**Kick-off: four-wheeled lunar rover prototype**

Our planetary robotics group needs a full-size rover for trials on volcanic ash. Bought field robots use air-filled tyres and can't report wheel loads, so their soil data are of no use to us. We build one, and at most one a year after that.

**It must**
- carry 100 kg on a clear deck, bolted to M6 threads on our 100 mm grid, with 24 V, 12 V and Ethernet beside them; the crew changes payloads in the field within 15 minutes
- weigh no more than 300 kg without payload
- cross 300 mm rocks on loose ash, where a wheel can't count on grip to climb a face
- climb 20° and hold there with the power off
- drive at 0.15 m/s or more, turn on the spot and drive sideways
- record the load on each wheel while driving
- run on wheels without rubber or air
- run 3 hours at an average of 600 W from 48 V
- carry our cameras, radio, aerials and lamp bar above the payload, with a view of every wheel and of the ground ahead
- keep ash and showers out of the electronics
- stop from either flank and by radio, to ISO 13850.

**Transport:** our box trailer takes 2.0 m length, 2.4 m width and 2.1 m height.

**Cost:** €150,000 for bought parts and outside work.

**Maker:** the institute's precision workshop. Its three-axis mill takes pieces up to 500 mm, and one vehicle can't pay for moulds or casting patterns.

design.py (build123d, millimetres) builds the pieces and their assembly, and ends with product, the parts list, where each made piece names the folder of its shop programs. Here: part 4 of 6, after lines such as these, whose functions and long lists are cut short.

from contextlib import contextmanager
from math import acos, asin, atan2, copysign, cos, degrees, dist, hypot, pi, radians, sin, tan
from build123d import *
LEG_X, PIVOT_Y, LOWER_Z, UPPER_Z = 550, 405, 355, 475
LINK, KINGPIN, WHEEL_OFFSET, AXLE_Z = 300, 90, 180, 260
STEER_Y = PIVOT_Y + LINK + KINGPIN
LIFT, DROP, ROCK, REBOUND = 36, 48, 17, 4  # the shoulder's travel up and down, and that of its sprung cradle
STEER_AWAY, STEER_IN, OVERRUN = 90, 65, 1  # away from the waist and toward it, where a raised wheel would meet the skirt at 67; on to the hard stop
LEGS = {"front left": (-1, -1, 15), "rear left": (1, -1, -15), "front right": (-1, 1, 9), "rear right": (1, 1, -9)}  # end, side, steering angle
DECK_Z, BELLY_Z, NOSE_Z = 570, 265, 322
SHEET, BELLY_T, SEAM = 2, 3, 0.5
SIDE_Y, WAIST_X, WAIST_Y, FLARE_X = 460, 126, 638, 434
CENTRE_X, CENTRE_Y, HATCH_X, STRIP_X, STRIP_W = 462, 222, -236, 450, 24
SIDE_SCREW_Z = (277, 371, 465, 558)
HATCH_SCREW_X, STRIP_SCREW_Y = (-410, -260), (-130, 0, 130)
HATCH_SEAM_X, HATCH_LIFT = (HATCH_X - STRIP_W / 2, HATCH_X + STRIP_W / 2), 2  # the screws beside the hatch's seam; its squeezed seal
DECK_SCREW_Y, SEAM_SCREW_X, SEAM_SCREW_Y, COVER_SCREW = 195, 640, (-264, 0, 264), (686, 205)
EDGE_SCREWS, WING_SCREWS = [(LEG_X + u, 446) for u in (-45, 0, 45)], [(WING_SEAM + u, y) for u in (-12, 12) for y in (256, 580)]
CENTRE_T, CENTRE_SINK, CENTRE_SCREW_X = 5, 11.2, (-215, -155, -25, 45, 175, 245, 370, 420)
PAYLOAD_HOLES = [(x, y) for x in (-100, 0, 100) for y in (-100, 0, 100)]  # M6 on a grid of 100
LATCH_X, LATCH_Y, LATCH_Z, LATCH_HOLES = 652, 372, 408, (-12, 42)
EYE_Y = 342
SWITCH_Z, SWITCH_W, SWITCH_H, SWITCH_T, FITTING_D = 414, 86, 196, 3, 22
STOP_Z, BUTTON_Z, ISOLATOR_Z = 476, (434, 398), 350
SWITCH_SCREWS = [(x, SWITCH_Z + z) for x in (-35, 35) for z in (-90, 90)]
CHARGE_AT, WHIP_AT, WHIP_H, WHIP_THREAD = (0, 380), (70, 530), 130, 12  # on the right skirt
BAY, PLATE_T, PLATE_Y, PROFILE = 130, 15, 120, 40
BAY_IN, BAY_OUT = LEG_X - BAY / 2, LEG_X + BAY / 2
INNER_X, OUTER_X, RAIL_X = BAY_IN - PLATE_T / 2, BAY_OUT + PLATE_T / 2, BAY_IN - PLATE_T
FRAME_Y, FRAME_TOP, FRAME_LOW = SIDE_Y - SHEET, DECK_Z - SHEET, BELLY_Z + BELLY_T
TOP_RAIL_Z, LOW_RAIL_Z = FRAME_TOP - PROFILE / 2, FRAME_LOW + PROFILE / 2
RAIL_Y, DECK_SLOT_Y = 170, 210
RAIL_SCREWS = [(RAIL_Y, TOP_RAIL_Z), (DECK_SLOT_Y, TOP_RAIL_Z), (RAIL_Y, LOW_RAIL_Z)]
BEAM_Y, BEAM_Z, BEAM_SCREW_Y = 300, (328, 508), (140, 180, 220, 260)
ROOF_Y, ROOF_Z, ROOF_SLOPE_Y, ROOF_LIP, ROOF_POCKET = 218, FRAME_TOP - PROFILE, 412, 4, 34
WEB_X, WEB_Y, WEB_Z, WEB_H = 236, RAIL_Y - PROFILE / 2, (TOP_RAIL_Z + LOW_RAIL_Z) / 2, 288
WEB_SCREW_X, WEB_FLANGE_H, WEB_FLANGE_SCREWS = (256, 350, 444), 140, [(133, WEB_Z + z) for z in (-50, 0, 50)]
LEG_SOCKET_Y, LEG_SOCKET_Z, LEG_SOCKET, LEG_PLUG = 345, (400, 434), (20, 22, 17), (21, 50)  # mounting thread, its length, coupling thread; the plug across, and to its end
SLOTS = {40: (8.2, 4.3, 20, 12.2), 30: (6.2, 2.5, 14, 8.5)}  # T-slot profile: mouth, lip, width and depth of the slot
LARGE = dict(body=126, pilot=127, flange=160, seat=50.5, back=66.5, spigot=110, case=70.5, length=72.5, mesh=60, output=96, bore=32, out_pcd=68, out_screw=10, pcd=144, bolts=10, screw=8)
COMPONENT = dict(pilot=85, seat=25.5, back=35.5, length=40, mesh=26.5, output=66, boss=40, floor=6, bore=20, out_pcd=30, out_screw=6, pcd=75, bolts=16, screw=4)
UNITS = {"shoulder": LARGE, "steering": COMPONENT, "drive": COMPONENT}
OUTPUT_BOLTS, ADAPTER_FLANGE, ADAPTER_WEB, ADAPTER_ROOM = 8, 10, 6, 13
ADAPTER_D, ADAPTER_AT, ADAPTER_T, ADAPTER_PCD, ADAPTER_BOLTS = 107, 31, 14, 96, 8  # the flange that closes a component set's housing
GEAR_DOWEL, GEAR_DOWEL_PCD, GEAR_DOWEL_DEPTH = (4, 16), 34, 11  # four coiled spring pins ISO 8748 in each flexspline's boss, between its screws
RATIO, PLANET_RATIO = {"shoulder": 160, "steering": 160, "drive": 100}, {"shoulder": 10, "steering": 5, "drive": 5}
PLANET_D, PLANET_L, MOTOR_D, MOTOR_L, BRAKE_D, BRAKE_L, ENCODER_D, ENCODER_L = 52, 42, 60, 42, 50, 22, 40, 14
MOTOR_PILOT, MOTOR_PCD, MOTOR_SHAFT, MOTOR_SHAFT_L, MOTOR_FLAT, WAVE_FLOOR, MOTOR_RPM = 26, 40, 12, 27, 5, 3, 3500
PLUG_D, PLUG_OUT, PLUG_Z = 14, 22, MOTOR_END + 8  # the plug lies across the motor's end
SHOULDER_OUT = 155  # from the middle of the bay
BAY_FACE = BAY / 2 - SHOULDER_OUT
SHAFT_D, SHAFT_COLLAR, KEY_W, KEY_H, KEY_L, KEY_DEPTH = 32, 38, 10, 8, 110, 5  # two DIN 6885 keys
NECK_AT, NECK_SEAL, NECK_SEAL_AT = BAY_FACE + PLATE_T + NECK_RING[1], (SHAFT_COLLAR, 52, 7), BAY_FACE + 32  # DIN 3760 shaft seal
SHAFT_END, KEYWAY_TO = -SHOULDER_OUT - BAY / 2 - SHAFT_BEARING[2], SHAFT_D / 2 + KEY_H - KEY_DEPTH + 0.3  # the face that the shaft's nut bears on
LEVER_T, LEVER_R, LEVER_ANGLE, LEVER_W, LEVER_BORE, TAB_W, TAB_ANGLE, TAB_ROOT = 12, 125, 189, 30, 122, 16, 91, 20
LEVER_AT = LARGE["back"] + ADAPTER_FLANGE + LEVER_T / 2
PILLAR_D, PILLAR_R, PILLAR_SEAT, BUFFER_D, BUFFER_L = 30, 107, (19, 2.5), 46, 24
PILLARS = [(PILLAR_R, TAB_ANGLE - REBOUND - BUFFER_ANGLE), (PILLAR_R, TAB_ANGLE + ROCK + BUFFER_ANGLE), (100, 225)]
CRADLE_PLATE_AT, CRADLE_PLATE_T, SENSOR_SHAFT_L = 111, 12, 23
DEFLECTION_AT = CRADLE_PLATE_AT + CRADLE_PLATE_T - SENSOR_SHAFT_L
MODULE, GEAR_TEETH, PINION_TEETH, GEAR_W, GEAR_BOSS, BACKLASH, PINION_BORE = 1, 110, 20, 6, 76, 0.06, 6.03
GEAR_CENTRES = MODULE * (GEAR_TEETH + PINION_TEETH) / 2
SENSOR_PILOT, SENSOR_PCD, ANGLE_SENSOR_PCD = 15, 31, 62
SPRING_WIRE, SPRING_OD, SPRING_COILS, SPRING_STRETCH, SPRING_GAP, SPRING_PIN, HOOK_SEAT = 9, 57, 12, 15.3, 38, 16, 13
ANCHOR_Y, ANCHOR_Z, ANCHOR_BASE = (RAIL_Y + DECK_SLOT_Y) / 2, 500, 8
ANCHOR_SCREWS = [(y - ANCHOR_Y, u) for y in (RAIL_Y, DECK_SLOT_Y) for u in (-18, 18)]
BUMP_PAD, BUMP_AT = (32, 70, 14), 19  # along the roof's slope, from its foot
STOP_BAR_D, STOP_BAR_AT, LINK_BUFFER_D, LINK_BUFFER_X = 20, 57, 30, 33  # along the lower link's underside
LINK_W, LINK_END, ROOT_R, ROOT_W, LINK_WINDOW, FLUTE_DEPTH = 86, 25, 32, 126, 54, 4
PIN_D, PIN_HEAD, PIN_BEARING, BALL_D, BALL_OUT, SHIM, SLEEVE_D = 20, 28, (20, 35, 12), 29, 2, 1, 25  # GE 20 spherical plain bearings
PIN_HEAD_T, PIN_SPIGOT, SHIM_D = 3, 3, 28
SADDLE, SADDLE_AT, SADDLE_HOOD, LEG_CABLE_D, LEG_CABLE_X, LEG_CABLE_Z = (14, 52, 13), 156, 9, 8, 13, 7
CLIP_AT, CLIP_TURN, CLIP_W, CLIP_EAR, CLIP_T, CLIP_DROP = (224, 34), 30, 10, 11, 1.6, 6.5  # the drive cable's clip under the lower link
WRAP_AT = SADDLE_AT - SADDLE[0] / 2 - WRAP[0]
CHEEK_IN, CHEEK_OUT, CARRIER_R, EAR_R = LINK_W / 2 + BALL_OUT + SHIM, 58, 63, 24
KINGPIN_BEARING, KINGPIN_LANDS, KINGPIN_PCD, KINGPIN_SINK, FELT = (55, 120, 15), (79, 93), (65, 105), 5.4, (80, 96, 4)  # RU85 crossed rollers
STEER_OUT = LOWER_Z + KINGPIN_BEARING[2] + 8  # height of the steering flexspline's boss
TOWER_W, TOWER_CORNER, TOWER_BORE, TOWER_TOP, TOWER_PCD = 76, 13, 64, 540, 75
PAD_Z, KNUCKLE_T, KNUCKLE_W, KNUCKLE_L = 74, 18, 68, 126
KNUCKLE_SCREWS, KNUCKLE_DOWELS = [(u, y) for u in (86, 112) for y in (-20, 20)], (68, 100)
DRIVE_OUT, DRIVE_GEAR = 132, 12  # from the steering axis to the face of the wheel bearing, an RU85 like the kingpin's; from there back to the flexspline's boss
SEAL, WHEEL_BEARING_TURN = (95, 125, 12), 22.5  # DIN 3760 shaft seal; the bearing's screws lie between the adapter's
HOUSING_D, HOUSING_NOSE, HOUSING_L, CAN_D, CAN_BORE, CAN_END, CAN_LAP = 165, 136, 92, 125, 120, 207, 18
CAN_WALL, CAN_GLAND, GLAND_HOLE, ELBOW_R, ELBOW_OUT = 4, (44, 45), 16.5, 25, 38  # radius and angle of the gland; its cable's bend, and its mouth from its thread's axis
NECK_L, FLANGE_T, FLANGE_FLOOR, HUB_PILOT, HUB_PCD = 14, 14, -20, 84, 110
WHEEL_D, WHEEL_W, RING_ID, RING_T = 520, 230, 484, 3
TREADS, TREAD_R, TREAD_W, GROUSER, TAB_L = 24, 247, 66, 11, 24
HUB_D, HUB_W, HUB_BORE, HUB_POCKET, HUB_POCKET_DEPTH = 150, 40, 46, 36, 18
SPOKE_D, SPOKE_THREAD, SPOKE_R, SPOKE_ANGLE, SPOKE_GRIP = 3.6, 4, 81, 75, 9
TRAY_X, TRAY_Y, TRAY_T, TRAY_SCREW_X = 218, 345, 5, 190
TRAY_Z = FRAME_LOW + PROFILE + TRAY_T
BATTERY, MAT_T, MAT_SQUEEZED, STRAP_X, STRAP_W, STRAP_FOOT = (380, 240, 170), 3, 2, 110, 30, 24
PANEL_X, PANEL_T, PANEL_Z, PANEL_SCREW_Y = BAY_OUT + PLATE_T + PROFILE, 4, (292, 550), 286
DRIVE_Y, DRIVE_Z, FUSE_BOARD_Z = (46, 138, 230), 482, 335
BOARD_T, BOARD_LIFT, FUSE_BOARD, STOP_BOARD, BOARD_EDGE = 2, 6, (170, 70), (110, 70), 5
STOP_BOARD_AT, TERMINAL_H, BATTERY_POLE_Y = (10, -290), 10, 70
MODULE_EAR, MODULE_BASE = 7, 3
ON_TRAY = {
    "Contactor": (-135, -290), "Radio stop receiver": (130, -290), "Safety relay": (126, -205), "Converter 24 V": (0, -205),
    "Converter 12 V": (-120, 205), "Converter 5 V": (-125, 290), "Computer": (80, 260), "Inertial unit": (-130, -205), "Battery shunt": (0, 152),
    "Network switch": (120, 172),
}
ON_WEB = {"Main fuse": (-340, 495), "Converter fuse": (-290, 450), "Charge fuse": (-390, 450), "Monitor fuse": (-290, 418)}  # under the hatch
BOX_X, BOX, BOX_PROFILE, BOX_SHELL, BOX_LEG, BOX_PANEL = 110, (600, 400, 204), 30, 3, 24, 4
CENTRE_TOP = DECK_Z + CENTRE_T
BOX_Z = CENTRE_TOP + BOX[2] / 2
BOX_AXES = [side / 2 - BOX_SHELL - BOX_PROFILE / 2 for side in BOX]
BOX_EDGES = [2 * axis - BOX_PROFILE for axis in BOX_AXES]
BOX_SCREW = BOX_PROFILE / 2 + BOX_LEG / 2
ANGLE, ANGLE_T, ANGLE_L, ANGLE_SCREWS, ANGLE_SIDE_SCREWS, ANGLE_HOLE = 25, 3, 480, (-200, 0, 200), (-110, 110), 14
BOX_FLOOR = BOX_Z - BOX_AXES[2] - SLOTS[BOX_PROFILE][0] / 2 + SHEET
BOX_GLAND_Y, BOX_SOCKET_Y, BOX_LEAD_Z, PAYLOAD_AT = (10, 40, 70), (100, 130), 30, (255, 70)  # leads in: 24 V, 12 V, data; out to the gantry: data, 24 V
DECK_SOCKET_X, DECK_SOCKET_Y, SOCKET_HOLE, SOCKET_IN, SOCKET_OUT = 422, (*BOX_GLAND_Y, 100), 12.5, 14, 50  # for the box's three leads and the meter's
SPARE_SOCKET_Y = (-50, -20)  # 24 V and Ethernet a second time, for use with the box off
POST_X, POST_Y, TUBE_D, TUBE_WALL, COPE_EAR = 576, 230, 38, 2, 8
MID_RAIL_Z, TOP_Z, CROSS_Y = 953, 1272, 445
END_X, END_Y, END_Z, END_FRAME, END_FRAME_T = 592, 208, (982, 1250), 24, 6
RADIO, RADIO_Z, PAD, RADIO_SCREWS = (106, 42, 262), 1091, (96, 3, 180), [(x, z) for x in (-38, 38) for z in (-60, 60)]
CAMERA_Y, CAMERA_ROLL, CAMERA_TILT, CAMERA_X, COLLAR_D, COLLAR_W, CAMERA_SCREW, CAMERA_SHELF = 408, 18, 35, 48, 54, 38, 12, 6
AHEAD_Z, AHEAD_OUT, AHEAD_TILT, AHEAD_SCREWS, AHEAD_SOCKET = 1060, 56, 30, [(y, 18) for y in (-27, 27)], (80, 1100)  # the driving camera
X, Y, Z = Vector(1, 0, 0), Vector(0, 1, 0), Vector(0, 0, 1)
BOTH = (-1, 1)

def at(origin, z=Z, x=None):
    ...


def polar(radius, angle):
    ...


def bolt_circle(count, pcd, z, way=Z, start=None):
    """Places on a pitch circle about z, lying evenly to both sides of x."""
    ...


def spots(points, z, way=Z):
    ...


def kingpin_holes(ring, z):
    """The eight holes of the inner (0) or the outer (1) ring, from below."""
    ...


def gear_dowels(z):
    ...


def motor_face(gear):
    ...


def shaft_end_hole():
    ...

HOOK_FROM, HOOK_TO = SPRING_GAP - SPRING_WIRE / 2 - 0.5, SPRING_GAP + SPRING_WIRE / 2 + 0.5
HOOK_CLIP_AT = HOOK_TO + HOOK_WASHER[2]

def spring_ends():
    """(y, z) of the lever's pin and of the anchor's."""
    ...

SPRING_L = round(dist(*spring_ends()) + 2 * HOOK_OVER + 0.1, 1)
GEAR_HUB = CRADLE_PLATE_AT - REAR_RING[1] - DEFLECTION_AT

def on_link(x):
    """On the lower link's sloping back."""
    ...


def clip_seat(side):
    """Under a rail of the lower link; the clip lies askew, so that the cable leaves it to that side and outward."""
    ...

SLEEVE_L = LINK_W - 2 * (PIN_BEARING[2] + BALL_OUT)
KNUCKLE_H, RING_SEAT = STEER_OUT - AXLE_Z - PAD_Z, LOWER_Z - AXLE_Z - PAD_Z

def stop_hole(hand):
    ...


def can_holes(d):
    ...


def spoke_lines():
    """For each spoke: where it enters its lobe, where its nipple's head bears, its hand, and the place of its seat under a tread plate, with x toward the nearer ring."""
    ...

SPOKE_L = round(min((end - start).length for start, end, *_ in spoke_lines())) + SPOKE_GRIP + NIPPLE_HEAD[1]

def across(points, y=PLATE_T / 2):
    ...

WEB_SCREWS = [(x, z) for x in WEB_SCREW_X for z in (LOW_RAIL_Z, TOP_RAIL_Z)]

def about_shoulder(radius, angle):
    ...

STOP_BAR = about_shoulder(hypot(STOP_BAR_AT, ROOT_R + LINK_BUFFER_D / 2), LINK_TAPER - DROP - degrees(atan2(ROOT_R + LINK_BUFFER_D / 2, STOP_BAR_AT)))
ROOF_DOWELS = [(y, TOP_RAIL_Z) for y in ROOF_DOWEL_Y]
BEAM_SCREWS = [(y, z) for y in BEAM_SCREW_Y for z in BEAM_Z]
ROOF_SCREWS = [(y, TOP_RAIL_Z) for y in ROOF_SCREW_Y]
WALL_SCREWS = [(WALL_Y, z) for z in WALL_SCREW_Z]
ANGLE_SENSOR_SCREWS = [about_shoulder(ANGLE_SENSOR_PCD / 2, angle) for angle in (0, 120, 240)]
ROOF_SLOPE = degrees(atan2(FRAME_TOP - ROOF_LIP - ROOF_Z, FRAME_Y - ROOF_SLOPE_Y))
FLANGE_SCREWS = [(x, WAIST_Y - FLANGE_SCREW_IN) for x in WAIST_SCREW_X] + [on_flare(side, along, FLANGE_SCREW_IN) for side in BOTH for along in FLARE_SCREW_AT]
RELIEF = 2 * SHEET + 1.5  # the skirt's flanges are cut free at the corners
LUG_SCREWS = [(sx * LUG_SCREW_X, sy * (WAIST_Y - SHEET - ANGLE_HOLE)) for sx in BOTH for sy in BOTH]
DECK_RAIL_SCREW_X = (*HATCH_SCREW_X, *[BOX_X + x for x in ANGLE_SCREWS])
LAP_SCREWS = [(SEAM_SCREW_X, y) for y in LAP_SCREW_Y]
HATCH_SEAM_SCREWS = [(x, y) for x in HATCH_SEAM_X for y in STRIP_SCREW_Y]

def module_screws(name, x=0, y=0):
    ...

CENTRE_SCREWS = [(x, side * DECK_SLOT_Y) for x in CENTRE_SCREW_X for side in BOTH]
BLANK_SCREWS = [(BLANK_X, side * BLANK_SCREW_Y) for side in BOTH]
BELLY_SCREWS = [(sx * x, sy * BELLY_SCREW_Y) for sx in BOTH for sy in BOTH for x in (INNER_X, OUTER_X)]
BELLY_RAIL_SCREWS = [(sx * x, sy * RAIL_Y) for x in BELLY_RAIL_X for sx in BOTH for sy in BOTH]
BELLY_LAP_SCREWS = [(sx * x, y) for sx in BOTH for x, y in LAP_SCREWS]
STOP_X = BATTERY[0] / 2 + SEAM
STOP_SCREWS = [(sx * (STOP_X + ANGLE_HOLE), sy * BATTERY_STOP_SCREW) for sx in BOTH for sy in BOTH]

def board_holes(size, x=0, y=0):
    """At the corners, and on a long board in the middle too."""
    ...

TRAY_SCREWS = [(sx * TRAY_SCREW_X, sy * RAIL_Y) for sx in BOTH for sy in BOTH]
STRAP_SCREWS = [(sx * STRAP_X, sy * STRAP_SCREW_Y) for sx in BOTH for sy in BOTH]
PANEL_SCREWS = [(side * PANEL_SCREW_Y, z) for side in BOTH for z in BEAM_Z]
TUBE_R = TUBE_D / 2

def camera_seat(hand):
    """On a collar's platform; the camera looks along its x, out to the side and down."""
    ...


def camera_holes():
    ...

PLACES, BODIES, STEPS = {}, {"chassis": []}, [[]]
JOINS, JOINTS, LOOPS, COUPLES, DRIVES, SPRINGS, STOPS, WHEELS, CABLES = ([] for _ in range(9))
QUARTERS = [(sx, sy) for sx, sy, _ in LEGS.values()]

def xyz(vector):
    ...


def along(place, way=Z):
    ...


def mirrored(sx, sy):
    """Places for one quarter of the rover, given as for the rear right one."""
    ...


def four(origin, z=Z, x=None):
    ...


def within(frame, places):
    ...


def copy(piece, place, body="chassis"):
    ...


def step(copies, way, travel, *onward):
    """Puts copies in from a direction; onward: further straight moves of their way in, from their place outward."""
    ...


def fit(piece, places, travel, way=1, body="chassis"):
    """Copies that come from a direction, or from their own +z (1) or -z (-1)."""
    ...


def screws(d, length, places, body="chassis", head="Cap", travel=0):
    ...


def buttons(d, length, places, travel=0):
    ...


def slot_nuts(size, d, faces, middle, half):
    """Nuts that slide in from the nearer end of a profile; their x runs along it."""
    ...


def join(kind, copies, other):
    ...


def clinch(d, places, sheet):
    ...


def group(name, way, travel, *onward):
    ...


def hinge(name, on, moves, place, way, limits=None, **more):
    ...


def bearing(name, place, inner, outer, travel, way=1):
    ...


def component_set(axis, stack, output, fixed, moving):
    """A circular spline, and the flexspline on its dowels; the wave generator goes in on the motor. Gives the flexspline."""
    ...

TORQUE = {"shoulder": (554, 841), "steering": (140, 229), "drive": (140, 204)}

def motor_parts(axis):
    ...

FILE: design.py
def gearmotor(leg, axis, stack, fixed, adapter_piece, output):
    """Gearmotor, adapter and wave generator go in, and come out, as one."""
    gear, joint = UNITS[axis], f"{leg} {axis}"
    face, wave, spinning = stack * Pos(0, 0, motor_face(gear)), f"{joint} wave", f"{joint} rotor"
    way = next(each["axis"] for each in JOINTS if each["name"] == joint)
    hinge(wave, fixed, wave, stack * Pos(0, 0, gear["mesh"] + 4), way)
    hinge(spinning, fixed, spinning, face * Pos(0, 0, PLANET_L + MOTOR_L / 2), way)
    with group(f"{joint} motor", along(stack), 90):
        bodies = (fixed, wave, fixed, spinning, fixed, fixed)
        _, carrier, stator, rotor, _, encoder = step([copy(part, face, body) for part, body in zip(motor_parts(axis), bodies)], along(stack), 10)
        [adapter] = fit(adapter_piece, [stack], 60, -1, fixed)
        screws(5, 12, within(face, bolt_circle(4, MOTOR_PCD, -ADAPTER_WEB, -Z)), fixed)
        [generator] = fit(f"{axis.capitalize()} wave generator", [stack], 30, -1, wave)
        screws(4, 12, [face * shaft_end_hole()[0] * Pos(0, 0, WAVE_FLOOR)], wave)
        join("press", fit("Motor plug", [face * at((2, 0, PLUG_Z), -X)], 10, body=fixed), encoder)
    COUPLES.append({"follows": wave, "drive": joint, "ratio": -RATIO[axis], "between": [generator, output], "unit": True})
    COUPLES.append({"follows": spinning, "drive": wave, "ratio": PLANET_RATIO[axis], "between": [rotor, carrier], "unit": True})
    DRIVES.append({"joint": joint, "by": [stator, rotor], "rated": TORQUE[axis][0], "peak": TORQUE[axis][1], "speed": round(6 * MOTOR_RPM / PLANET_RATIO[axis] / RATIO[axis]), "brake": True})
    return adapter


def leg_socket(place, wall, body="chassis"):
    fit("Leg socket", [place], 30, body=body)
    fit("Socket locknut", [place * at((0, 0, -wall), -Z)], 25, body=body)
    fit("Leg plug", [place], 15, body=body)


def payload_sockets(places, wall, piece="Payload socket"):
    fit(piece, places, 20)
    fit("Socket nut", [place * at((0, 0, -wall), -Z) for place in places], 15)


def module(name, place, screw=8):
    [unit] = fit(name, [place], 20)
    screws(4, screw, within(place, spots(module_screws(name), MODULE_BASE)))
    return unit


def board(name, size, place):
    fit("Board spacer", within(place, spots(board_holes(size), 0)), 8)
    fit(name, [place * Pos(0, 0, BOARD_LIFT)], 20)
    screws(3, 6, within(place, spots(board_holes(size), BOARD_LIFT + BOARD_T)))


SPRING_X = LEG_X - SHOULDER_OUT - LEVER_AT
BUMP_PADS, BUFFERS, LINK_BUFFERS = {}, {}, {}


def on_shoulder(sx, sy, z, radius=0, angle=0, way=-X, x=Y):
    """A place along a shoulder's axis, from its gear's output face toward the middle of the body."""
    return mirrored(sx, sy)((LEG_X - SHOULDER_OUT - z, *about_shoulder(radius, angle)), way, x)


def build_rails():
    fit("Low rail", [at((0, side * RAIL_Y, LOW_RAIL_Z), X, Y) for side in BOTH], 50, Z)
    fit("Top rail", [at((0, side * ANCHOR_Y, TOP_RAIL_Z), X, Y * side) for side in BOTH], 50, Z)
    nuts = lambda d, faces: slot_nuts(PROFILE, d, faces, (0, 0, 0), RAIL_X)
    nuts(5, four((TRAY_SCREW_X, RAIL_Y, TRAY_Z - TRAY_T), Z, X))
    nuts(5, [at((x, side * DECK_SLOT_Y, FRAME_TOP), Z, X) for x in sorted(DECK_RAIL_SCREW_X + CENTRE_SCREW_X, key=abs) for side in BOTH])
    nuts(8, [at((*screw, FRAME_LOW), -Z, X) for screw in BELLY_RAIL_SCREWS])
    nuts(8, [face for x, z in WEB_SCREWS for face in four((x, WEB_Y, z), -Y, X)])
    nuts(8, [face for y, u in ANCHOR_SCREWS for face in four((SPRING_X + u, ANCHOR_Y + y, ROOF_Z), -Z, X)])
    for leg, (sx, sy, _) in LEGS.items():
        place = mirrored(sx, sy)
        with group(f"{leg} anchor", -Z, 60):
            [anchor] = fit("Spring anchor", [place((SPRING_X, ANCHOR_Y, ROOF_Z), Z, Y)], 10)
            join("press", fit("Spring pin", [place((SPRING_X, ANCHOR_Y, ANCHOR_Z), -X)], 60), anchor)
    screws(8, 18, [head for y, u in ANCHOR_SCREWS for head in four((SPRING_X + u, ANCHOR_Y + y, ROOF_Z - ANCHOR_BASE), -Z)], travel=70)

def build_bay(sx, sy):
    """What lies between two shoulder plates, and the pillars behind the inner one."""
    place, name = mirrored(sx, sy), f"bay {QUARTERS.index((sx, sy)) + 1}"
    for k, pillar in enumerate(PILLARS):
        [column] = fit("Pillar", [on_shoulder(sx, sy, BAY_FACE + PLATE_T, *pillar)], 20)
        screws(12, 30, [on_shoulder(sx, sy, BAY_FACE + PILLAR_SEAT[1], *pillar, way=X)])
        if k < 2:
            BUFFERS.setdefault((sx, sy), []).extend(fit("Buffer", [on_shoulder(sx, sy, LEVER_AT - BUFFER_L / 2, *pillar)], 50))
            join("glue", BUFFERS[sx, sy][-1:], column)
    with group(f"{name} roof", X * sx, 30):
        [roof] = fit("Bay roof", [place((LEG_X, 0, 0), Z, Y)], 10)
        join("press", fit("Dowel", [place((LEG_X + side * (BAY / 2 - 11), y, z), X * side) for y, z in ROOF_DOWELS for side in BOTH], 15), roof)
        rise = Vector(0, *polar(1, ROOF_SLOPE))
        BUMP_PADS[sx, sy] = fit("Bump pad", [place(Vector(LEG_X, ROOF_SLOPE_Y, ROOF_Z) + rise * BUMP_AT, rise.cross(X), rise)], 10)
        join("glue", BUMP_PADS[sx, sy], roof)
    fit("Bay wall", [place((LEG_X, 0, 0), Z, Y)], 150, X * sx)
    with group(f"{name} stop bar", -Z, 40):
        [bar] = fit("Stop bar", [place((LEG_X, *STOP_BAR), X)], 10)
        LINK_BUFFERS[sx, sy] = fit("Link buffer", [place((LEG_X + side * (LINK_BUFFER_X - BUFFER_L / 2), *STOP_BAR), X * side) for side in BOTH], 50)
        join("glue", LINK_BUFFERS[sx, sy], bar)


def build_frame():
    build_rails()
    for sx in BOTH:
        sides = [mirrored(sx, sy) for sy in BOTH]
        both = lambda origin, z=Z, x=None: [place(origin, z, x) for place in sides]
        for kind, x in (("Inner", INNER_X), ("Outer", OUTER_X)):
            with group(f"{kind} bulkhead {'front' if sx < 0 else 'rear'}", X * sx, 60):
                fit("Cross beam", [at((sx * (x + (PLATE_T + PROFILE) / 2), 0, z), Y, X) for z in BEAM_Z], 50, Z)
                slot_nuts(PROFILE, 8, [face for y, z in BEAM_SCREWS for face in both((x + PLATE_T / 2, y, z), -X, Y)], (0, 0, 0), BEAM_Y)
                if kind == "Outer":
                    slot_nuts(PROFILE, 5, [at((sx * PANEL_X, y, z), X * sx, Y) for y, z in PANEL_SCREWS], (0, 0, 0), BEAM_Y)
                fit(f"{kind} plate", both((x, 0, 0), Z, Y), 30, X * -sx)
                screws(8, 25, [head for y, z in BEAM_SCREWS for head in both((x - PLATE_T / 2, y, z), -X)])
            if kind == "Inner":
                screws(8, 35, [head for y, z in RAIL_SCREWS for head in both((BAY_IN, y, z), X)])
                for sy in BOTH:
                    build_bay(sx, sy)
            face, way = (RAIL_X, -X) if kind == "Inner" else (BAY_OUT + PLATE_T, X)
            screws(8, 30, [head for y, z in ROOF_SCREWS for head in both((face, y, z), way)])
            screws(5, 25, [head for y, z in WALL_SCREWS for head in both((face, y, z), way)])
            screws(10, 35, both((face, *STOP_BAR), way))
        for place in [place for z in LEG_SOCKET_Z for place in both((BAY_OUT, LEG_SOCKET_Y, z), -X)]:
            leg_socket(place, PLATE_T)
    for leg, (sx, sy, _) in LEGS.items():
        place = at((0, 0, WEB_Z), Z * sx * sy, X * sx)
        if leg == "front left":
            with group("fuse web", Y, 30):
                [web] = fit("Fuse web", [place], 10)
                clinch(4, [at((x, -WEB_Y, z), -Y) for name, spot in ON_WEB.items() for x, z in module_screws(name, *spot)], web)
        else:
            fit("Shear web", [place], 30, Y * -sy)
    buttons(8, 12, [head for x, z in WEB_SCREWS for head in four((x, WEB_Y - SHEET, z), -Y)])
    buttons(8, 16, [head for y, z in WEB_FLANGE_SCREWS for head in four((RAIL_X - SHEET, y, z), -X)], 260)


def link_bearings(link, body, pivot, carried_by):
    fit("Bearing sleeve", [pivot * Pos(0, 0, -SLEEVE_L / 2)], 90, body=carried_by)
    for side in BOTH:
        _, outer = bearing("Pivot bearing", pivot * at((0, 0, side * (SLEEVE_L / 2 + BALL_OUT)), side * Z), carried_by, body, 15)
        join("press", [outer], link)


def pivot_bolt(piece, pivot, grip, body, *onward):
    fit(piece, [pivot * Pos(0, 0, grip / 2)], grip + 10, body=body)
    cap = pivot * at((0, 0, -grip / 2), -Z)
    step([copy("Pin cap", cap, body)], along(cap), 25, *onward)
    screws(8, 20, [cap * Pos(0, 0, PIN_HEAD_T)], body, "Countersunk")


def build_shoulder(leg, sx, sy):
    place, inward, outward = mirrored(sx, sy), X * -sx, Y * sy
    cradle, lower, upper, carrier, pinion = (f"{leg} {part}" for part in ("cradle", "lower link", "upper link", "carrier", "pinion"))
    on_axis = lambda *where, **how: on_shoulder(sx, sy, *where, **how)
    upright = lambda z: on_axis(z, way=Z)
    stack, to_sensor = on_axis(0), (0, *polar(1, TAB_ANGLE))
    pivots = [at((sx * LEG_X, sy * (PIVOT_Y + LINK), z), X) for z in (LOWER_Z, UPPER_Z)]
    root = place((LEG_X, PIVOT_Y, UPPER_Z), X)
    hinge(f"{leg} spring", "chassis", cradle, stack, X * sy, [-REBOUND, ROCK])
    hinge(f"{leg} shoulder", cradle, lower, stack, X * sy, [-DROP, LIFT], after={f"{leg} spring": 0})  # whatever the spring adds, the link ends on bump pad or stop bar
    hinge(f"{leg} lower pivot", lower, carrier, pivots[0], X * sy)
    hinge(f"{leg} upper pivot", "chassis", upper, root, X * sy)
    hinge(f"{leg} deflection", "chassis", pinion, on_axis(CRADLE_PLATE_AT, GEAR_CENTRES, TAB_ANGLE), X * sy)
    LOOPS.append({"between": [upper, carrier], "at": xyz(pivots[1].position), "axis": [1, 0, 0]})

    with group(lower, outward, 120):
        arm = place((LEG_X, PIVOT_Y, LOWER_Z), Z, Y)
        [link] = fit("Lower link", [arm], 10, body=lower)
        link_bearings(link, lower, pivots[0], carrier)
        fit("Cable wrap", [arm * on_link(WRAP_AT)], 10, body=lower)
        fit("Cable saddle", [arm * on_link(SADDLE_AT)], 30, body=lower)
        screws(4, 20, [arm * on_link(SADDLE_AT) * Pos(0, 0, SADDLE[2])], lower, "Button")
        fit("Cable clip", [arm * clip_seat(sx * sy)], 10, body=lower)
        screws(4, 8, [arm * clip_seat(sx * sy) * Pos(0, 0, CLIP_T)], lower, "Button")
    STOPS.append({"joint": f"{leg} shoulder", "at": -DROP, "between": [link, LINK_BUFFERS[sx, sy][0]]})
    with group(f"{leg} shoulder actuator", inward, 185):
        _, output = step([copy("Shoulder gear case", stack, cradle), copy("Shoulder gear output", stack, lower)], along(stack), 10)
        [shaft] = fit("Shoulder shaft", [stack], 10, -1, lower)
        screws(10, 25, within(stack, bolt_circle(OUTPUT_BOLTS, LARGE["out_pcd"], -14, -Z)), lower)
        with group(cradle, -inward, 290):
            [housing] = fit("Cradle", [stack], 10, body=cradle)
            inner, _ = bearing("Neck bearing", on_axis(NECK_AT, way=X), cradle, "chassis", 20)
            join("press", [inner, *fit("Shoulder seal", [on_axis(NECK_SEAL_AT)], 100, body=cradle)], housing)
        fit("Key", [stack * at((side * (SHAFT_D / 2 - KEY_DEPTH), 0, -SHOULDER_OUT), X * side, Z) for side in BOTH], 12, body=lower)
        adapter = gearmotor(leg, "shoulder", stack, cradle, "Shoulder adapter", output)
        with group(f"{leg} lever", inward, 170):
            [lever] = fit("Spring lever", [upright(LEVER_AT)], 10, body=cradle)
            join("press", fit("Spring pin", [on_axis(LEVER_AT, LEVER_R, LEVER_ANGLE)], 60, body=cradle), lever)
        screws(8, 55, within(stack, bolt_circle(LARGE["bolts"], LARGE["pcd"], LEVER_AT + LEVER_T / 2)), cradle)
        [gear] = fit("Deflection gear", [on_axis(DEFLECTION_AT, x=to_sensor)], 145, body=cradle)
        inner, _ = bearing("Rear bearing", on_axis(DEFLECTION_AT + GEAR_HUB), cradle, "chassis", 135)
        join("press", [gear, inner], adapter)
    fit("Shaft spacer", [on_axis(-SHOULDER_OUT - ROOT_W / 2, way=X)], 35, body=lower)
    bearing("Shaft bearing", on_axis(-SHOULDER_OUT - BAY / 2, way=X), lower, "chassis", 30)
    fit("Shaft nut", [on_axis(SHAFT_END, way=X)], 15, body=lower)
    join("glue", fit("Encoder magnet", [on_axis(SHAFT_END - 11, way=X)], 6, body=lower), shaft)
    fit("Link encoder", [on_axis(-SHOULDER_OUT - BAY / 2 - PLATE_T, way=X)], 20)
    screws(4, 12, [place((BAY_OUT + PLATE_T + 4, y, z), X) for y, z in ANGLE_SENSOR_SCREWS])

    for buffer, limit in zip(BUFFERS[sx, sy], (-REBOUND, ROCK)):
        STOPS.append({"joint": f"{leg} spring", "at": limit, "between": [lever, buffer]})
    with group(f"{leg} cradle plate", inward, 135):  # the two bearings' snap rings hold the actuator between it and the inner plate
        fit("Cradle plate", [upright(CRADLE_PLATE_AT + CRADLE_PLATE_T / 2)], 10)
        sensor = on_axis(CRADLE_PLATE_AT + CRADLE_PLATE_T, GEAR_CENTRES, TAB_ANGLE, x=to_sensor)
        _, stub = step([copy("Deflection encoder", sensor), copy("Encoder shaft", sensor, pinion)], inward, 30)
        screws(3, 16, within(sensor, bolt_circle(2, SENSOR_PCD, -CRADLE_PLATE_T, -Z)))
        [small] = fit("Deflection pinion", [sensor * Pos(0, 0, -SENSOR_SHAFT_L) * Rot(0, 0, 180 / PINION_TEETH)], 15, -1, pinion)
        join("glue", [small], stub)  # retaining compound: the encoder's bearings bear no press
    COUPLES.append({"follows": f"{leg} deflection", "drive": f"{leg} spring", "ratio": -GEAR_TEETH / PINION_TEETH, "between": [small, gear]})
    screws(12, 30, [on_axis(CRADLE_PLATE_AT + CRADLE_PLATE_T - PILLAR_SEAT[1], *pillar) for pillar in PILLARS], travel=200)
    # At the rebound buffer each is still stretched 7 mm, nearly twice the tolerance of its free length.
    for side in BOTH:
        low, high = (place((SPRING_X + side * SPRING_GAP, *end)).position for end in spring_ends())
        run = (high - low).normalized()
        start = (low + high - run * SPRING_L) / 2
        [spring] = fit("Spring", [at(start, run, run.cross(X * sy))], 40, X * side * sx)  # drawn on with 370 N by a puller, the cradle rocked back to its buffer
        SPRINGS.append({"copy": spring, "from": [cradle, xyz(start)], "to": ["chassis", xyz(start + run * SPRING_L)]})
        for end, body in zip(spring_ends(), (cradle, "chassis")):
            pin = place((SPRING_X, *end), X * side, Y)
            fit("Hook washer", [pin * Pos(0, 0, HOOK_TO)], 10, body=body)
            fit("Hook clip", [pin * Pos(0, 0, HOOK_CLIP_AT)], 20, -outward, body)

    with group(upper, (outward + Z / 8).normalized(), 120):
        [link] = fit("Upper link", [place((LEG_X, PIVOT_Y, UPPER_Z), Z, Y)], 10, body=upper)
        link_bearings(link, upper, root, "chassis")
        link_bearings(link, upper, pivots[1], carrier)
        for side in BOTH:
            fit("Link spacer", [root * at((0, 0, side * (CHEEK_IN - SHIM)), side * Z)], 10)
    STOPS.append({"joint": f"{leg} shoulder", "at": LIFT, "between": [link, *BUMP_PADS[sx, sy]]})
    fit("Shim", [root * at((0, 0, side * (BAY / 2 - SHIM)), side * Z) for side in BOTH], 80, (outward + Z / 4).normalized())  # picked to fill the bay
    pivot_bolt("Inner pin", root, BAY + 2 * PLATE_T, "chassis", Z * 130)
    fit("Shim", [pivot * at((0, 0, side * (CHEEK_IN - SHIM)), side * Z) for pivot in pivots for side in BOTH], 10, body=carrier)
    return pivots


def steered(sx, sy, angle):
    """A frame on the floor under a steering axis, with x along the axle."""
    return Location((sx * LEG_X, sy * STEER_Y, 0), (0, 0, 90 * sy + angle))


def can_gland(waist):
    """High on the can's end, on the side away from the waist, with its mouth toward it."""
    return at((*polar(CAN_GLAND[0], -waist * CAN_GLAND[1]), CAN_END), Z, Y * waist)


def build_corner(leg, sx, sy, angle, pivots):
    carrier, knuckle, wheel = (f"{leg} {part}" for part in ("carrier", "knuckle", "wheel"))
    level, turned, waist = steered(sx, sy, 0), steered(sx, sy, angle), sx * sy
    base, stack, axle = level * Pos(0, 0, LOWER_Z), level * Pos(0, 0, STEER_OUT), turned * at((DRIVE_OUT, 0, AXLE_Z), -X, Z)
    arm = turned * Pos(0, 0, AXLE_Z + PAD_Z)
    hinge(f"{leg} steering", carrier, knuckle, stack, Z, sorted([waist * STEER_IN - angle, -waist * STEER_AWAY - angle]))
    hinge(f"{leg} drive", knuckle, wheel, axle, along(axle) * -sy)
    with group(f"{leg} corner", Y * sy, 120):
        fit("Carrier", [base], 10, body=carrier)
        bearing("Kingpin bearing", base, knuckle, carrier, 50, -1)
        PLACES["Kingpin bearing inner ring"][-1] = turned * Pos(0, 0, LOWER_Z)
        screws(5, 20, within(base, kingpin_holes(1, KINGPIN_SINK)), carrier)
        with group(knuckle, -Z, 50):
            [plate_copy] = fit("Knuckle", [arm], 10, body=knuckle)
            pins = fit("Stop pin", [arm * stop_hole(waist) * Pos(0, 0, -KNUCKLE_T)], 30, body=knuckle) + fit("Dowel", [arm * Pos(u, 0, -10) for u in KNUCKLE_DOWELS], 30, body=knuckle)
            dowels = fit("Gear dowel", within(arm, gear_dowels(KNUCKLE_H - GEAR_DOWEL_DEPTH)), 20, body=knuckle)
            join("press", pins + dowels, plate_copy)
            fit("Felt ring", [arm * Pos(0, 0, KNUCKLE_T)], 40, body=knuckle)
        screws(5, 30, within(arm, kingpin_holes(0, 0)), knuckle)
        output = component_set("steering", stack, arm * Pos(0, 0, KNUCKLE_H), carrier, knuckle)
        join("press", dowels, output)
        gearmotor(leg, "steering", stack, carrier, "Steering adapter", output)
        screws(5, 25, within(stack, bolt_circle(ADAPTER_BOLTS, ADAPTER_PCD, ADAPTER_AT + ADAPTER_T)), carrier)
        fit("Motor tower", [stack * Pos(0, 0, motor_face(COMPONENT))], 140, body=carrier)
        fit("Steering cap", [level * Pos(0, 0, TOWER_TOP)], 120, body=carrier)
        screws(5, 120, within(level, bolt_circle(4, TOWER_PCD, TOWER_TOP + 4)), carrier)
        with group(f"{leg} drive unit", -Z, 40):
            [housing] = fit("Gear housing", [axle], 10, body=knuckle)
            rings, gear = axle * Rot(0, 0, WHEEL_BEARING_TURN), axle * Pos(0, 0, DRIVE_GEAR)
            bearing("Wheel bearing", rings, wheel, knuckle, 30, -1)
            screws(5, 20, within(rings, kingpin_holes(1, KINGPIN_SINK)), knuckle, travel=40)
            join("press", fit("Lip seal", [axle * Pos(0, 0, -SEAL[2])], 15, -1, knuckle), housing)
            with group(f"{leg} wheel flange", -along(axle), 35):
                [flange] = fit("Wheel flange", [axle], 10, body=wheel)
                dowels = fit("Gear dowel", within(gear, gear_dowels(-GEAR_DOWEL_DEPTH)), 20, body=wheel)
                join("press", dowels, flange)
            screws(5, 30, within(rings, kingpin_holes(0, FLANGE_FLOOR)), wheel)
            output = component_set("drive", gear, gear, knuckle, wheel)
            join("press", dowels, output)
            gearmotor(leg, "drive", gear * Rot(0, 0, -waist * CAN_GLAND[1]), knuckle, "Motor adapter", output)
            screws(5, 25, within(gear, bolt_circle(ADAPTER_BOLTS, ADAPTER_PCD, ADAPTER_AT + ADAPTER_T)), knuckle)
            with group(f"{leg} can", along(axle), 115):
                fit("Motor can", [axle * Rot(0, 0, -(waist + 1) * CAN_GLAND[1])], 10, body=knuckle)
                fit("Elbow gland", [axle * can_gland(waist)], 12, body=knuckle)
                fit("Gland locknut", [axle * can_gland(waist) * at((0, 0, -CAN_WALL), -Z)], 10, body=knuckle)
            screws(4, 8, within(axle, can_holes(CAN_D)), knuckle, "Button")
        screws(8, 30, within(arm, spots(KNUCKLE_SCREWS, KNUCKLE_T)), knuckle)
    for pivot in pivots:
        pivot_bolt("Outer pin", pivot, 2 * CHEEK_OUT, carrier)


def build_wheel(leg, sx, sy, angle):
    wheel = f"{leg} wheel"
    centre = steered(sx, sy, angle) * at((WHEEL_OFFSET, 0, AXLE_Z), X, Z)
    outward = along(centre)
    with group(wheel, outward, 160):
        ring = lambda side: fit("Rim ring", [centre * Pos(0, 0, side * (WHEEL_W - RING_T) / 2)], 10, body=wheel)
        rings = ring(-1)
        treads = [fit("Tread plate", [centre * Rot(0, 0, k * 360 / TREADS) * at((TREAD_R, 0, 0), X, -Z)], 10, outward, wheel)[0] for k in range(TREADS)]
        rings += ring(1)
        for each in rings:
            join("weld", treads, each)  # TIG plug welds on the tabs
        for tread, onward in zip(treads, treads[1:] + treads[:1]):
            join("weld", [tread], onward)  # TIG stitches behind each grouser close the drum
        for _, _, hand, bar in spoke_lines():
            seats = fit("Spoke seat" if hand > 0 else "Mirrored spoke seat", [centre * bar], 10, -1, wheel)
            join("weld", seats, treads[round(degrees(atan2(bar.position.Y, bar.position.X)) * TREADS / 360) % TREADS])  # TIG fillets along both of its sides
            join("weld", seats, rings[bar.position.Z > 0])
        fit("Hub", [centre], 150, body=wheel)
        for start, end, *_ in spoke_lines():  # each spoke is locked in the hub first; the nipples true the wheel, and draw the spokes to 1000 N
            run = (end - start).normalized()
            fit("Spoke", [centre * at(start - run * SPOKE_GRIP, run)], SPOKE_L + 5, body=wheel)
            fit("Spoke nipple", [centre * at(end, run)], 22, body=wheel)
        fit("Hub cap", [centre * Pos(0, 0, 5 - HUB_W / 2)], 40, -1, wheel)
    screws(10, 35, within(centre, bolt_circle(4, HUB_PCD, HUB_W / 2 - HUB_POCKET_DEPTH, start=0)), wheel)
    WHEELS.append([f"{leg} drive", rings[1]])


def drive_panel(sx):
    return at((sx * PANEL_X, 0, 0), X * sx, Y * sx)


def on_web(name):
    x, z = ON_WEB[name]
    return at((x, SHEET - WEB_Y, z), Y, X)


def build_electrics():
    deck = Pos(0, 0, TRAY_Z)
    with group("electrics tray", Z, 3, Y * -850):
        [tray] = fit("Tray", [deck], 10)
        join("glue", fit("Battery mat", [deck], 10), tray)  # self-adhesive
        for name, place in ON_TRAY.items():
            module(name, deck * Pos(place))
        board("Stop board", STOP_BOARD, deck * Pos(STOP_BOARD_AT))
    buttons(5, 12, spots(TRAY_SCREWS, TRAY_Z), 120)
    fit("Battery stop", [deck * at((side * STOP_X, 0, 0), Z, Y * -side) for side in BOTH], 300)
    buttons(5, 8, spots(STOP_SCREWS, TRAY_Z + ANGLE_T))
    fit("Battery", [deck * Pos(0, 0, MAT_SQUEEZED)], 300)  # it lifts out between the top rails
    fit("Battery strap", [deck * Pos(side * STRAP_X, 0) for side in BOTH], 300)
    buttons(5, 8, spots(STRAP_SCREWS, TRAY_Z + SHEET))
    for name in ON_WEB:
        module(name, on_web(name))
    for sx in BOTH:
        front = drive_panel(sx) * Pos(0, 0, PANEL_T)
        with group(f"{'front' if sx < 0 else 'rear'} drive panel", X * sx, 30):
            [panel] = fit("Drive panel", [drive_panel(sx)], 10)
            join("glue", fit("Edge trim", [drive_panel(sx)], 10), panel)  # self-adhesive
            for y in [side * y for y in DRIVE_Y for side in BOTH]:
                module("Servo drive", front * Pos(y, DRIVE_Z) * Rot(0, 0, 90))
            board("Fuse board", FUSE_BOARD, front * Pos(0, FUSE_BOARD_Z))
        buttons(5, 12, within(front, spots(PANEL_SCREWS, 0)))


SWITCH_FACE = at((0, -WAIST_Y, 0), -Y, X)
RIGHT_FITTINGS = {"Stop button": (0, STOP_Z), "Charging socket": CHARGE_AT}


def build_shell():
    """The laps and seams of the deck's fixed panels, strips and centre panel are bedded in non-setting sealant."""
    fit("Belly plate", [Pos(0, 0, BELLY_Z)], 30, -1)
    buttons(5, 12, spots(BELLY_SCREWS, BELLY_Z, -Z))
    buttons(8, 12, spots(BELLY_RAIL_SCREWS, BELLY_Z, -Z))
    collars = {}
    for sx in BOTH:
        end = at((0, 0, 0), Z, X * sx)
        with group(f"{'front' if sx < 0 else 'rear'} collar", X * sx, 120):
            [collars[sx]] = fit("Seam lap", [end], 10)
            join("weld", fit("Seam strip", [end * Pos(0, 0, FRAME_TOP)], 10), collars[sx])
            clinch(5, within(end, spots(LAP_SCREWS, FRAME_LOW + SHEET)), collars[sx])
    buttons(5, 8, spots(BELLY_LAP_SCREWS, BELLY_Z, -Z))
    for sy, name in ((1, "Right skirt"), (-1, "Left skirt")):
        with group(name, Y * sy, 220):
            [skirt] = fit(name, [at((0, 0, 0), Z, X * sy)], 10)
            [lug] = fit("Skirt lug", [at((0, sy * (WAIST_Y - SHEET), FRAME_LOW), Z, X * -sy)], 30, Y * -sy)
            join("weld", [lug], skirt)  # TIG, from inside
            clinch(5, spots([(x, y) for x, y in LUG_SCREWS if y * sy > 0], FRAME_LOW + ANGLE_T), lug)
            clinch(4, spots([(x, sy * y) for x, y in FLANGE_SCREWS], FRAME_TOP - SHEET, -Z), skirt)
            for corner in ("Waist sealant", "Flare sealant"):
                join("glue", fit(corner, [at((0, 0, FRAME_TOP - RELIEF / 2), Z * sx * sy, X * sx) for sx in BOTH], 10, Z), skirt)
            if sy < 0:
                clinch(4, within(SWITCH_FACE, spots(SWITCH_SCREWS, -SHEET, -Z)), skirt)
                fit("Switch plate", [SWITCH_FACE], 10)
                buttons(4, 8, within(SWITCH_FACE, spots(SWITCH_SCREWS, SWITCH_T)))
                fit("Stop button", [SWITCH_FACE * Pos(0, STOP_Z, SWITCH_T)], 50)
                fit("Push button", [SWITCH_FACE * Pos(0, z, SWITCH_T) for z in BUTTON_Z], 50)  # start; the lower one only lights while the drives are on
                fit("Isolator", [SWITCH_FACE * Pos(0, ISOLATOR_Z, SWITCH_T) * Rot(0, 0, 122)], 50)
                fit("Panel nut", within(SWITCH_FACE, spots([(0, z) for z in (STOP_Z, *BUTTON_Z, ISOLATOR_Z)], 0, -Z)), 50)
            else:
                for piece, point in RIGHT_FITTINGS.items():
                    fit(piece, across([point], WAIST_Y), 50)
                    fit("Panel nut", [at((point[0], WAIST_Y - SHEET, point[1]), -Y)], 50)
                fit("Stop antenna", [at((WHIP_AT[0], WAIST_Y, WHIP_AT[1]), Y, -X)], 20)
                fit("Socket nut", [at((WHIP_AT[0], WAIST_Y - SHEET, WHIP_AT[1]), -Y)], 20)
    buttons(5, 8, spots(LUG_SCREWS, BELLY_Z, -Z))
    near, far = (LATCH_X + x for x in LATCH_HOLES)
    for leg, (sx, sy, _) in LEGS.items():
        with group(f"{leg} corner strip", Y * sy, 10):
            [strip] = fit("Corner strip", [at((0, sy * (SIDE_Y - SHEET / 2), 0), Z, X * sx)], 10, Y * sy)
            clinch(3, [mirrored(sx, sy)((near, FRAME_Y, LATCH_Z), -Y)], strip)
    buttons(5, 8, [head for x in (INNER_X, OUTER_X) for z in SIDE_SCREW_Z for head in four((x, SIDE_Y, z), Y)])
    for sy in BOTH:
        flat, holes = at((0, 0, DECK_Z - SHEET / 2), Z * sy, X), [(x, sy * y) for x, y in WING_SCREWS]
        with group(f"{'left' if sy < 0 else 'right'} wings", Z, 20):
            [strip] = fit("Wing strip", [Pos(0, 0, -SHEET) * flat], 10)
            clinch(4, spots(holes, FRAME_TOP - SHEET, -Z), strip)
            for sx, name in zip(BOTH, ("Front wing", "Rear wing")):
                [panel] = fit(name, [flat], 10, Z)
                join("glue", fit("Deck strip", [at((0, 0, FRAME_TOP - SHEET / 2), Z * sx * sy, X * sx)], 10, -Z), panel)
            buttons(4, 8, spots(holes, DECK_Z))
    buttons(4, 8, spots([(x, sy * y) for x, y in FLANGE_SCREWS for sy in BOTH], DECK_Z))
    for leg, (sx, sy, _) in LEGS.items():
        with group(f"{leg} corner deck", Z, 20):
            [deck] = fit("Corner deck", [at((0, 0, DECK_Z - SHEET / 2), Z * sx * sy, X * sx)], 10)
            clinch(3, [mirrored(sx, sy)((near, LATCH_Y, FRAME_TOP), -Z)], deck)
    buttons(4, 8, [head for screw in EDGE_SCREWS for head in four((*screw, DECK_Z))])
    for sx in BOTH:
        end, name = at((0, 0, FRAME_TOP), Z, X * sx), "front" if sx < 0 else "rear"
        with group(f"{name} bay deck", Z, 20):
            [deck] = fit("Bay deck", [end], 10)
            clinch(4, within(end, spots([(STRIP_X, y) for y in STRIP_SCREW_Y], 0, -Z)), deck)
        buttons(5, 8, within(end, spots([(SEAM_SCREW_X, y) for y in SEAM_SCREW_Y], SHEET)))
        join("glue", fit("Seam seal", [end * Pos(0, 0, -FRAME_TOP)], 120, X * sx), collars[sx])  # self-adhesive
        with group(f"{name} end cover", X * sx, 90):
            [wall] = fit("Cover wall", [end * Pos(0, 0, -FRAME_TOP)], 10)
            floor, lid = fit("Cover floor", [end * Pos(0, 0, -FRAME_TOP)], 70, -1) + fit("Cover top", [end], 10)
            join("weld", [floor, lid], wall)  # TIG, dressed flush
            clinch(3, [mirrored(sx, sy)((far, FRAME_Y, LATCH_Z), -Y) for sy in BOTH], wall)
            clinch(3, within(end, spots([(far, side * LATCH_Y) for side in BOTH], 0, -Z)), lid)
            clinch(4, within(end, spots(BLANK_SCREWS, 0, -Z)), lid)
        fit("Blanking plate", [end * Pos(0, 0, SHEET)], 10)
        buttons(4, 8, within(end, spots(BLANK_SCREWS, 2 * SHEET)))
    latches = four((LATCH_X, LATCH_Y, DECK_Z), Z, X) + four((LATCH_X, SIDE_Y, LATCH_Z), Y, X)
    fit("Latch", latches, 10)
    buttons(3, 6, [latch * Pos(x, 0, 1.5) for latch in latches for x in LATCH_HOLES])
    fit("Lifting eye", four((LEG_X, EYE_Y, DECK_Z), Z, (0.3, 1, 0)), 25)
    with group("centre panel", Z, 20):
        [panel] = fit("Centre panel", [Pos(0, 0, DECK_Z)], 10)
        clinch(6, spots(PAYLOAD_HOLES, DECK_Z, -Z), panel)
        payload_sockets(spots([(DECK_SOCKET_X, y) for y in DECK_SOCKET_Y], CENTRE_TOP), CENTRE_T)
        payload_sockets(spots([(DECK_SOCKET_X, y) for y in SPARE_SOCKET_Y], CENTRE_TOP), CENTRE_T, "Spare socket")
        with group("hatch strip", -Z, 10):
            [strip] = fit("Hatch strip", [Pos(0, 0, FRAME_TOP)], 10)
            clinch(4, spots(HATCH_SEAM_SCREWS, FRAME_TOP, -Z), strip)
        buttons(4, 12, spots([(HATCH_SEAM_X[1], y) for y in STRIP_SCREW_Y], CENTRE_TOP))
    screws(5, 16, spots(CENTRE_SCREWS, CENTRE_TOP), head="Countersunk")
    hatch_top = DECK_Z + HATCH_LIFT + SHEET
    with group("hatch", Z, 20):
        [hatch] = fit("Hatch", [Pos(0, 0, DECK_Z + HATCH_LIFT)], 10)
        join("glue", fit("Hatch seal", [Pos(0, 0, DECK_Z + HATCH_LIFT - MAT_T)], 10, -1), hatch)  # self-adhesive
    buttons(5, 16, spots([(x, side * DECK_SLOT_Y) for x in HATCH_SCREW_X for side in BOTH], hatch_top))
    buttons(4, 12, spots([(HATCH_SEAM_X[0], y) for y in STRIP_SCREW_Y], hatch_top))
    for side, top in ((-1, hatch_top), (1, CENTRE_TOP)):
        fit("Cover strip", [Pos(side * STRIP_X, 0, top)], 20)
        buttons(4, 12, spots([(side * STRIP_X, y) for y in STRIP_SCREW_Y], top + SHEET))


def box_face(origin, z, x):
    """A panel lies against the inner lips of its slots, and its seal against the outer ones."""
    return Pos(BOX_X, 0, BOX_Z) * at(origin, z, x) * Pos(0, 0, -SLOTS[BOX_PROFILE][0] / 2)


GLAND_FACE = box_face((BOX_AXES[0], 0, 0), X, Y) * Pos(0, 0, BOX_PANEL)

def build_deck_box():
    box, (a, b, c), face = Pos(BOX_X, 0, BOX_Z), BOX_AXES, BOX_PROFILE / 2
    corners = [(sx, sy, sz) for sx in BOTH for sy in BOTH for sz in BOTH]
    nuts = lambda faces, axis: slot_nuts(BOX_PROFILE, 5, within(box, faces), box.position, BOX_EDGES[axis] / 2)

    def rectangle(sz):
        for sy in BOTH:
            fit("Box long edge", [box * at((0, sy * b, sz * c), X, Y)], 20, Y * sy)
            reach = (*ANGLE_SIDE_SCREWS, BOX_SCREW - a, a - BOX_SCREW)[0 if sz < 0 else 2:]
            nuts([at((x, sy * (b + face), sz * c), Y * sy, X) for x in reach], 0)
        for sx in BOTH:
            fit("Box short edge", [box * at((sx * a, 0, sz * c), Y, X)], 20, X * sx)
            nuts([at((sx * (a + face), sy * (b - BOX_SCREW), sz * c), X * sx, Y) for sy in BOTH], 1)

    def sealed(name, seal, place, thickness=BOX_PANEL):
        [panel] = fit(name, [place], 10)
        join("glue", fit(seal, [place * Pos(0, 0, thickness)], 10), panel)  # self-adhesive
        return panel

    with group("deck box", Z, 120):
        floor = sealed("Box floor", "Box floor seal", Pos(BOX_X, 0, BOX_FLOOR - SHEET), SHEET)
        clinch(4, spots(module_screws("Payload computer", *PAYLOAD_AT), BOX_FLOOR - SHEET, -Z), floor)
        rectangle(-1)
        module("Payload computer", Pos(*PAYLOAD_AT, BOX_FLOOR))
        fit("Box upright", [box * Pos(sx * a, sy * b) for sx, sy in QUARTERS], 20)
        nuts([at((sx * (a + face * way.X), sy * (b + face * way.Y), sz * (c - BOX_SCREW)), (sx * way.X, sy * way.Y, 0), Z) for sx, sy, sz in corners for way in (X, Y)], 2)
        for sy in BOTH:
            with group(f"box {'left' if sy < 0 else 'right'} side", Z, 150):
                sealed("Box side", "Box side seal", box_face((0, sy * b, 0), Y * sy, X))
        with group("box front end", Z, 150):
            sealed("Box end", "Box end seal", box_face((-a, 0, 0), -X, Y))
        with group("box rear end", Z, 150):
            sealed("Box gland end", "Box end seal", GLAND_FACE * Pos(0, 0, -BOX_PANEL))
            glands = [GLAND_FACE * Pos(y, BOX_LEAD_Z) for y in BOX_GLAND_Y]
            fit("Cable gland", glands, 12)
            fit("Gland locknut", [gland * at((0, 0, -BOX_PANEL), -Z) for gland in glands], 10)
            payload_sockets([GLAND_FACE * Pos(y, BOX_LEAD_Z) for y in BOX_SOCKET_Y], BOX_PANEL)
        with group("box lid", Z, 20):
            sealed("Box top", "Box top seal", box_face((0, 0, c), Z, X))
            rectangle(1)
        for sx, sy, sz in corners:
            corner = box * at((sx * a, sy * b, sz * c), Z * sz, X * sx if sx * sy * sz > 0 else Y * sy)
            fit("Box corner", [corner], 50, Vector(sx, sy, sz).normalized())
            buttons(5, 10, [corner * at(way * (face + BOX_SHELL) - leg * BOX_SCREW, way) for way, leg in ((X, Y), (X, Z), (Y, X), (Y, Z))
                            if sz < 0 or leg is Z or abs(along(corner, way).Y) < 0.5])  # the others hold the roof too
        top = box * Pos(0, 0, BOX[2] / 2)
        with group("box roof", Z, 40):
            [roof] = fit("Box roof", [top], 10)
            join("weld", fit("Box gable", [top * at((sx * (BOX[0] / 2 + SEAM), 0, 0), Z, X * sx) for sx in BOTH], 10), roof)  # TIG
        buttons(5, 12, [top * at((sx * (a - BOX_SCREW), sy * (b + face + BOX_SHELL + SHEET), -BOX_SHELL - face), Y * sy) for sx, sy in QUARTERS])
        angles = [at((BOX_X, sy * (b + face), CENTRE_TOP), Z, X * sy) for sy in BOTH]
        for angle in angles:
            fit("Box angle", [angle], 10, along(angle, Y))
        buttons(5, 10, [angle * at((x, ANGLE_T, BOX_SHELL + face), Y) for angle in angles for x in ANGLE_SIDE_SCREWS])
    buttons(5, 20, spots([(BOX_X + x, sy * DECK_SLOT_Y) for x in ANGLE_SCREWS for sy in BOTH], CENTRE_TOP + ANGLE_T))


RADIO_FACE = at((-POST_X, -POST_Y - TUBE_R, RADIO_Z), -Y, X)


def end_face(sx):
    return at((sx * END_X, 0, 0), X * sx, Y * sx)


def camera_collar(sx, sy):
    lean, upright = polar(1, CAMERA_ROLL)[::-1]
    return mirrored(sx, sy)((POST_X, CAMERA_Y, TOP_Z), (-lean, 0, upright), (-upright, 0, -lean))


def corner_camera(sx, sy):
    return camera_collar(sx, sy) * camera_seat(-sx * sy)


AHEAD_FACE = at((-END_X - SHEET, 0, AHEAD_Z), Z, -X)


def camera(place):
    fit("Camera", [place], 10)
    buttons(4, 12, [hole * Pos(0, 0, CAMERA_SHELF) for hole in within(place, camera_holes())])
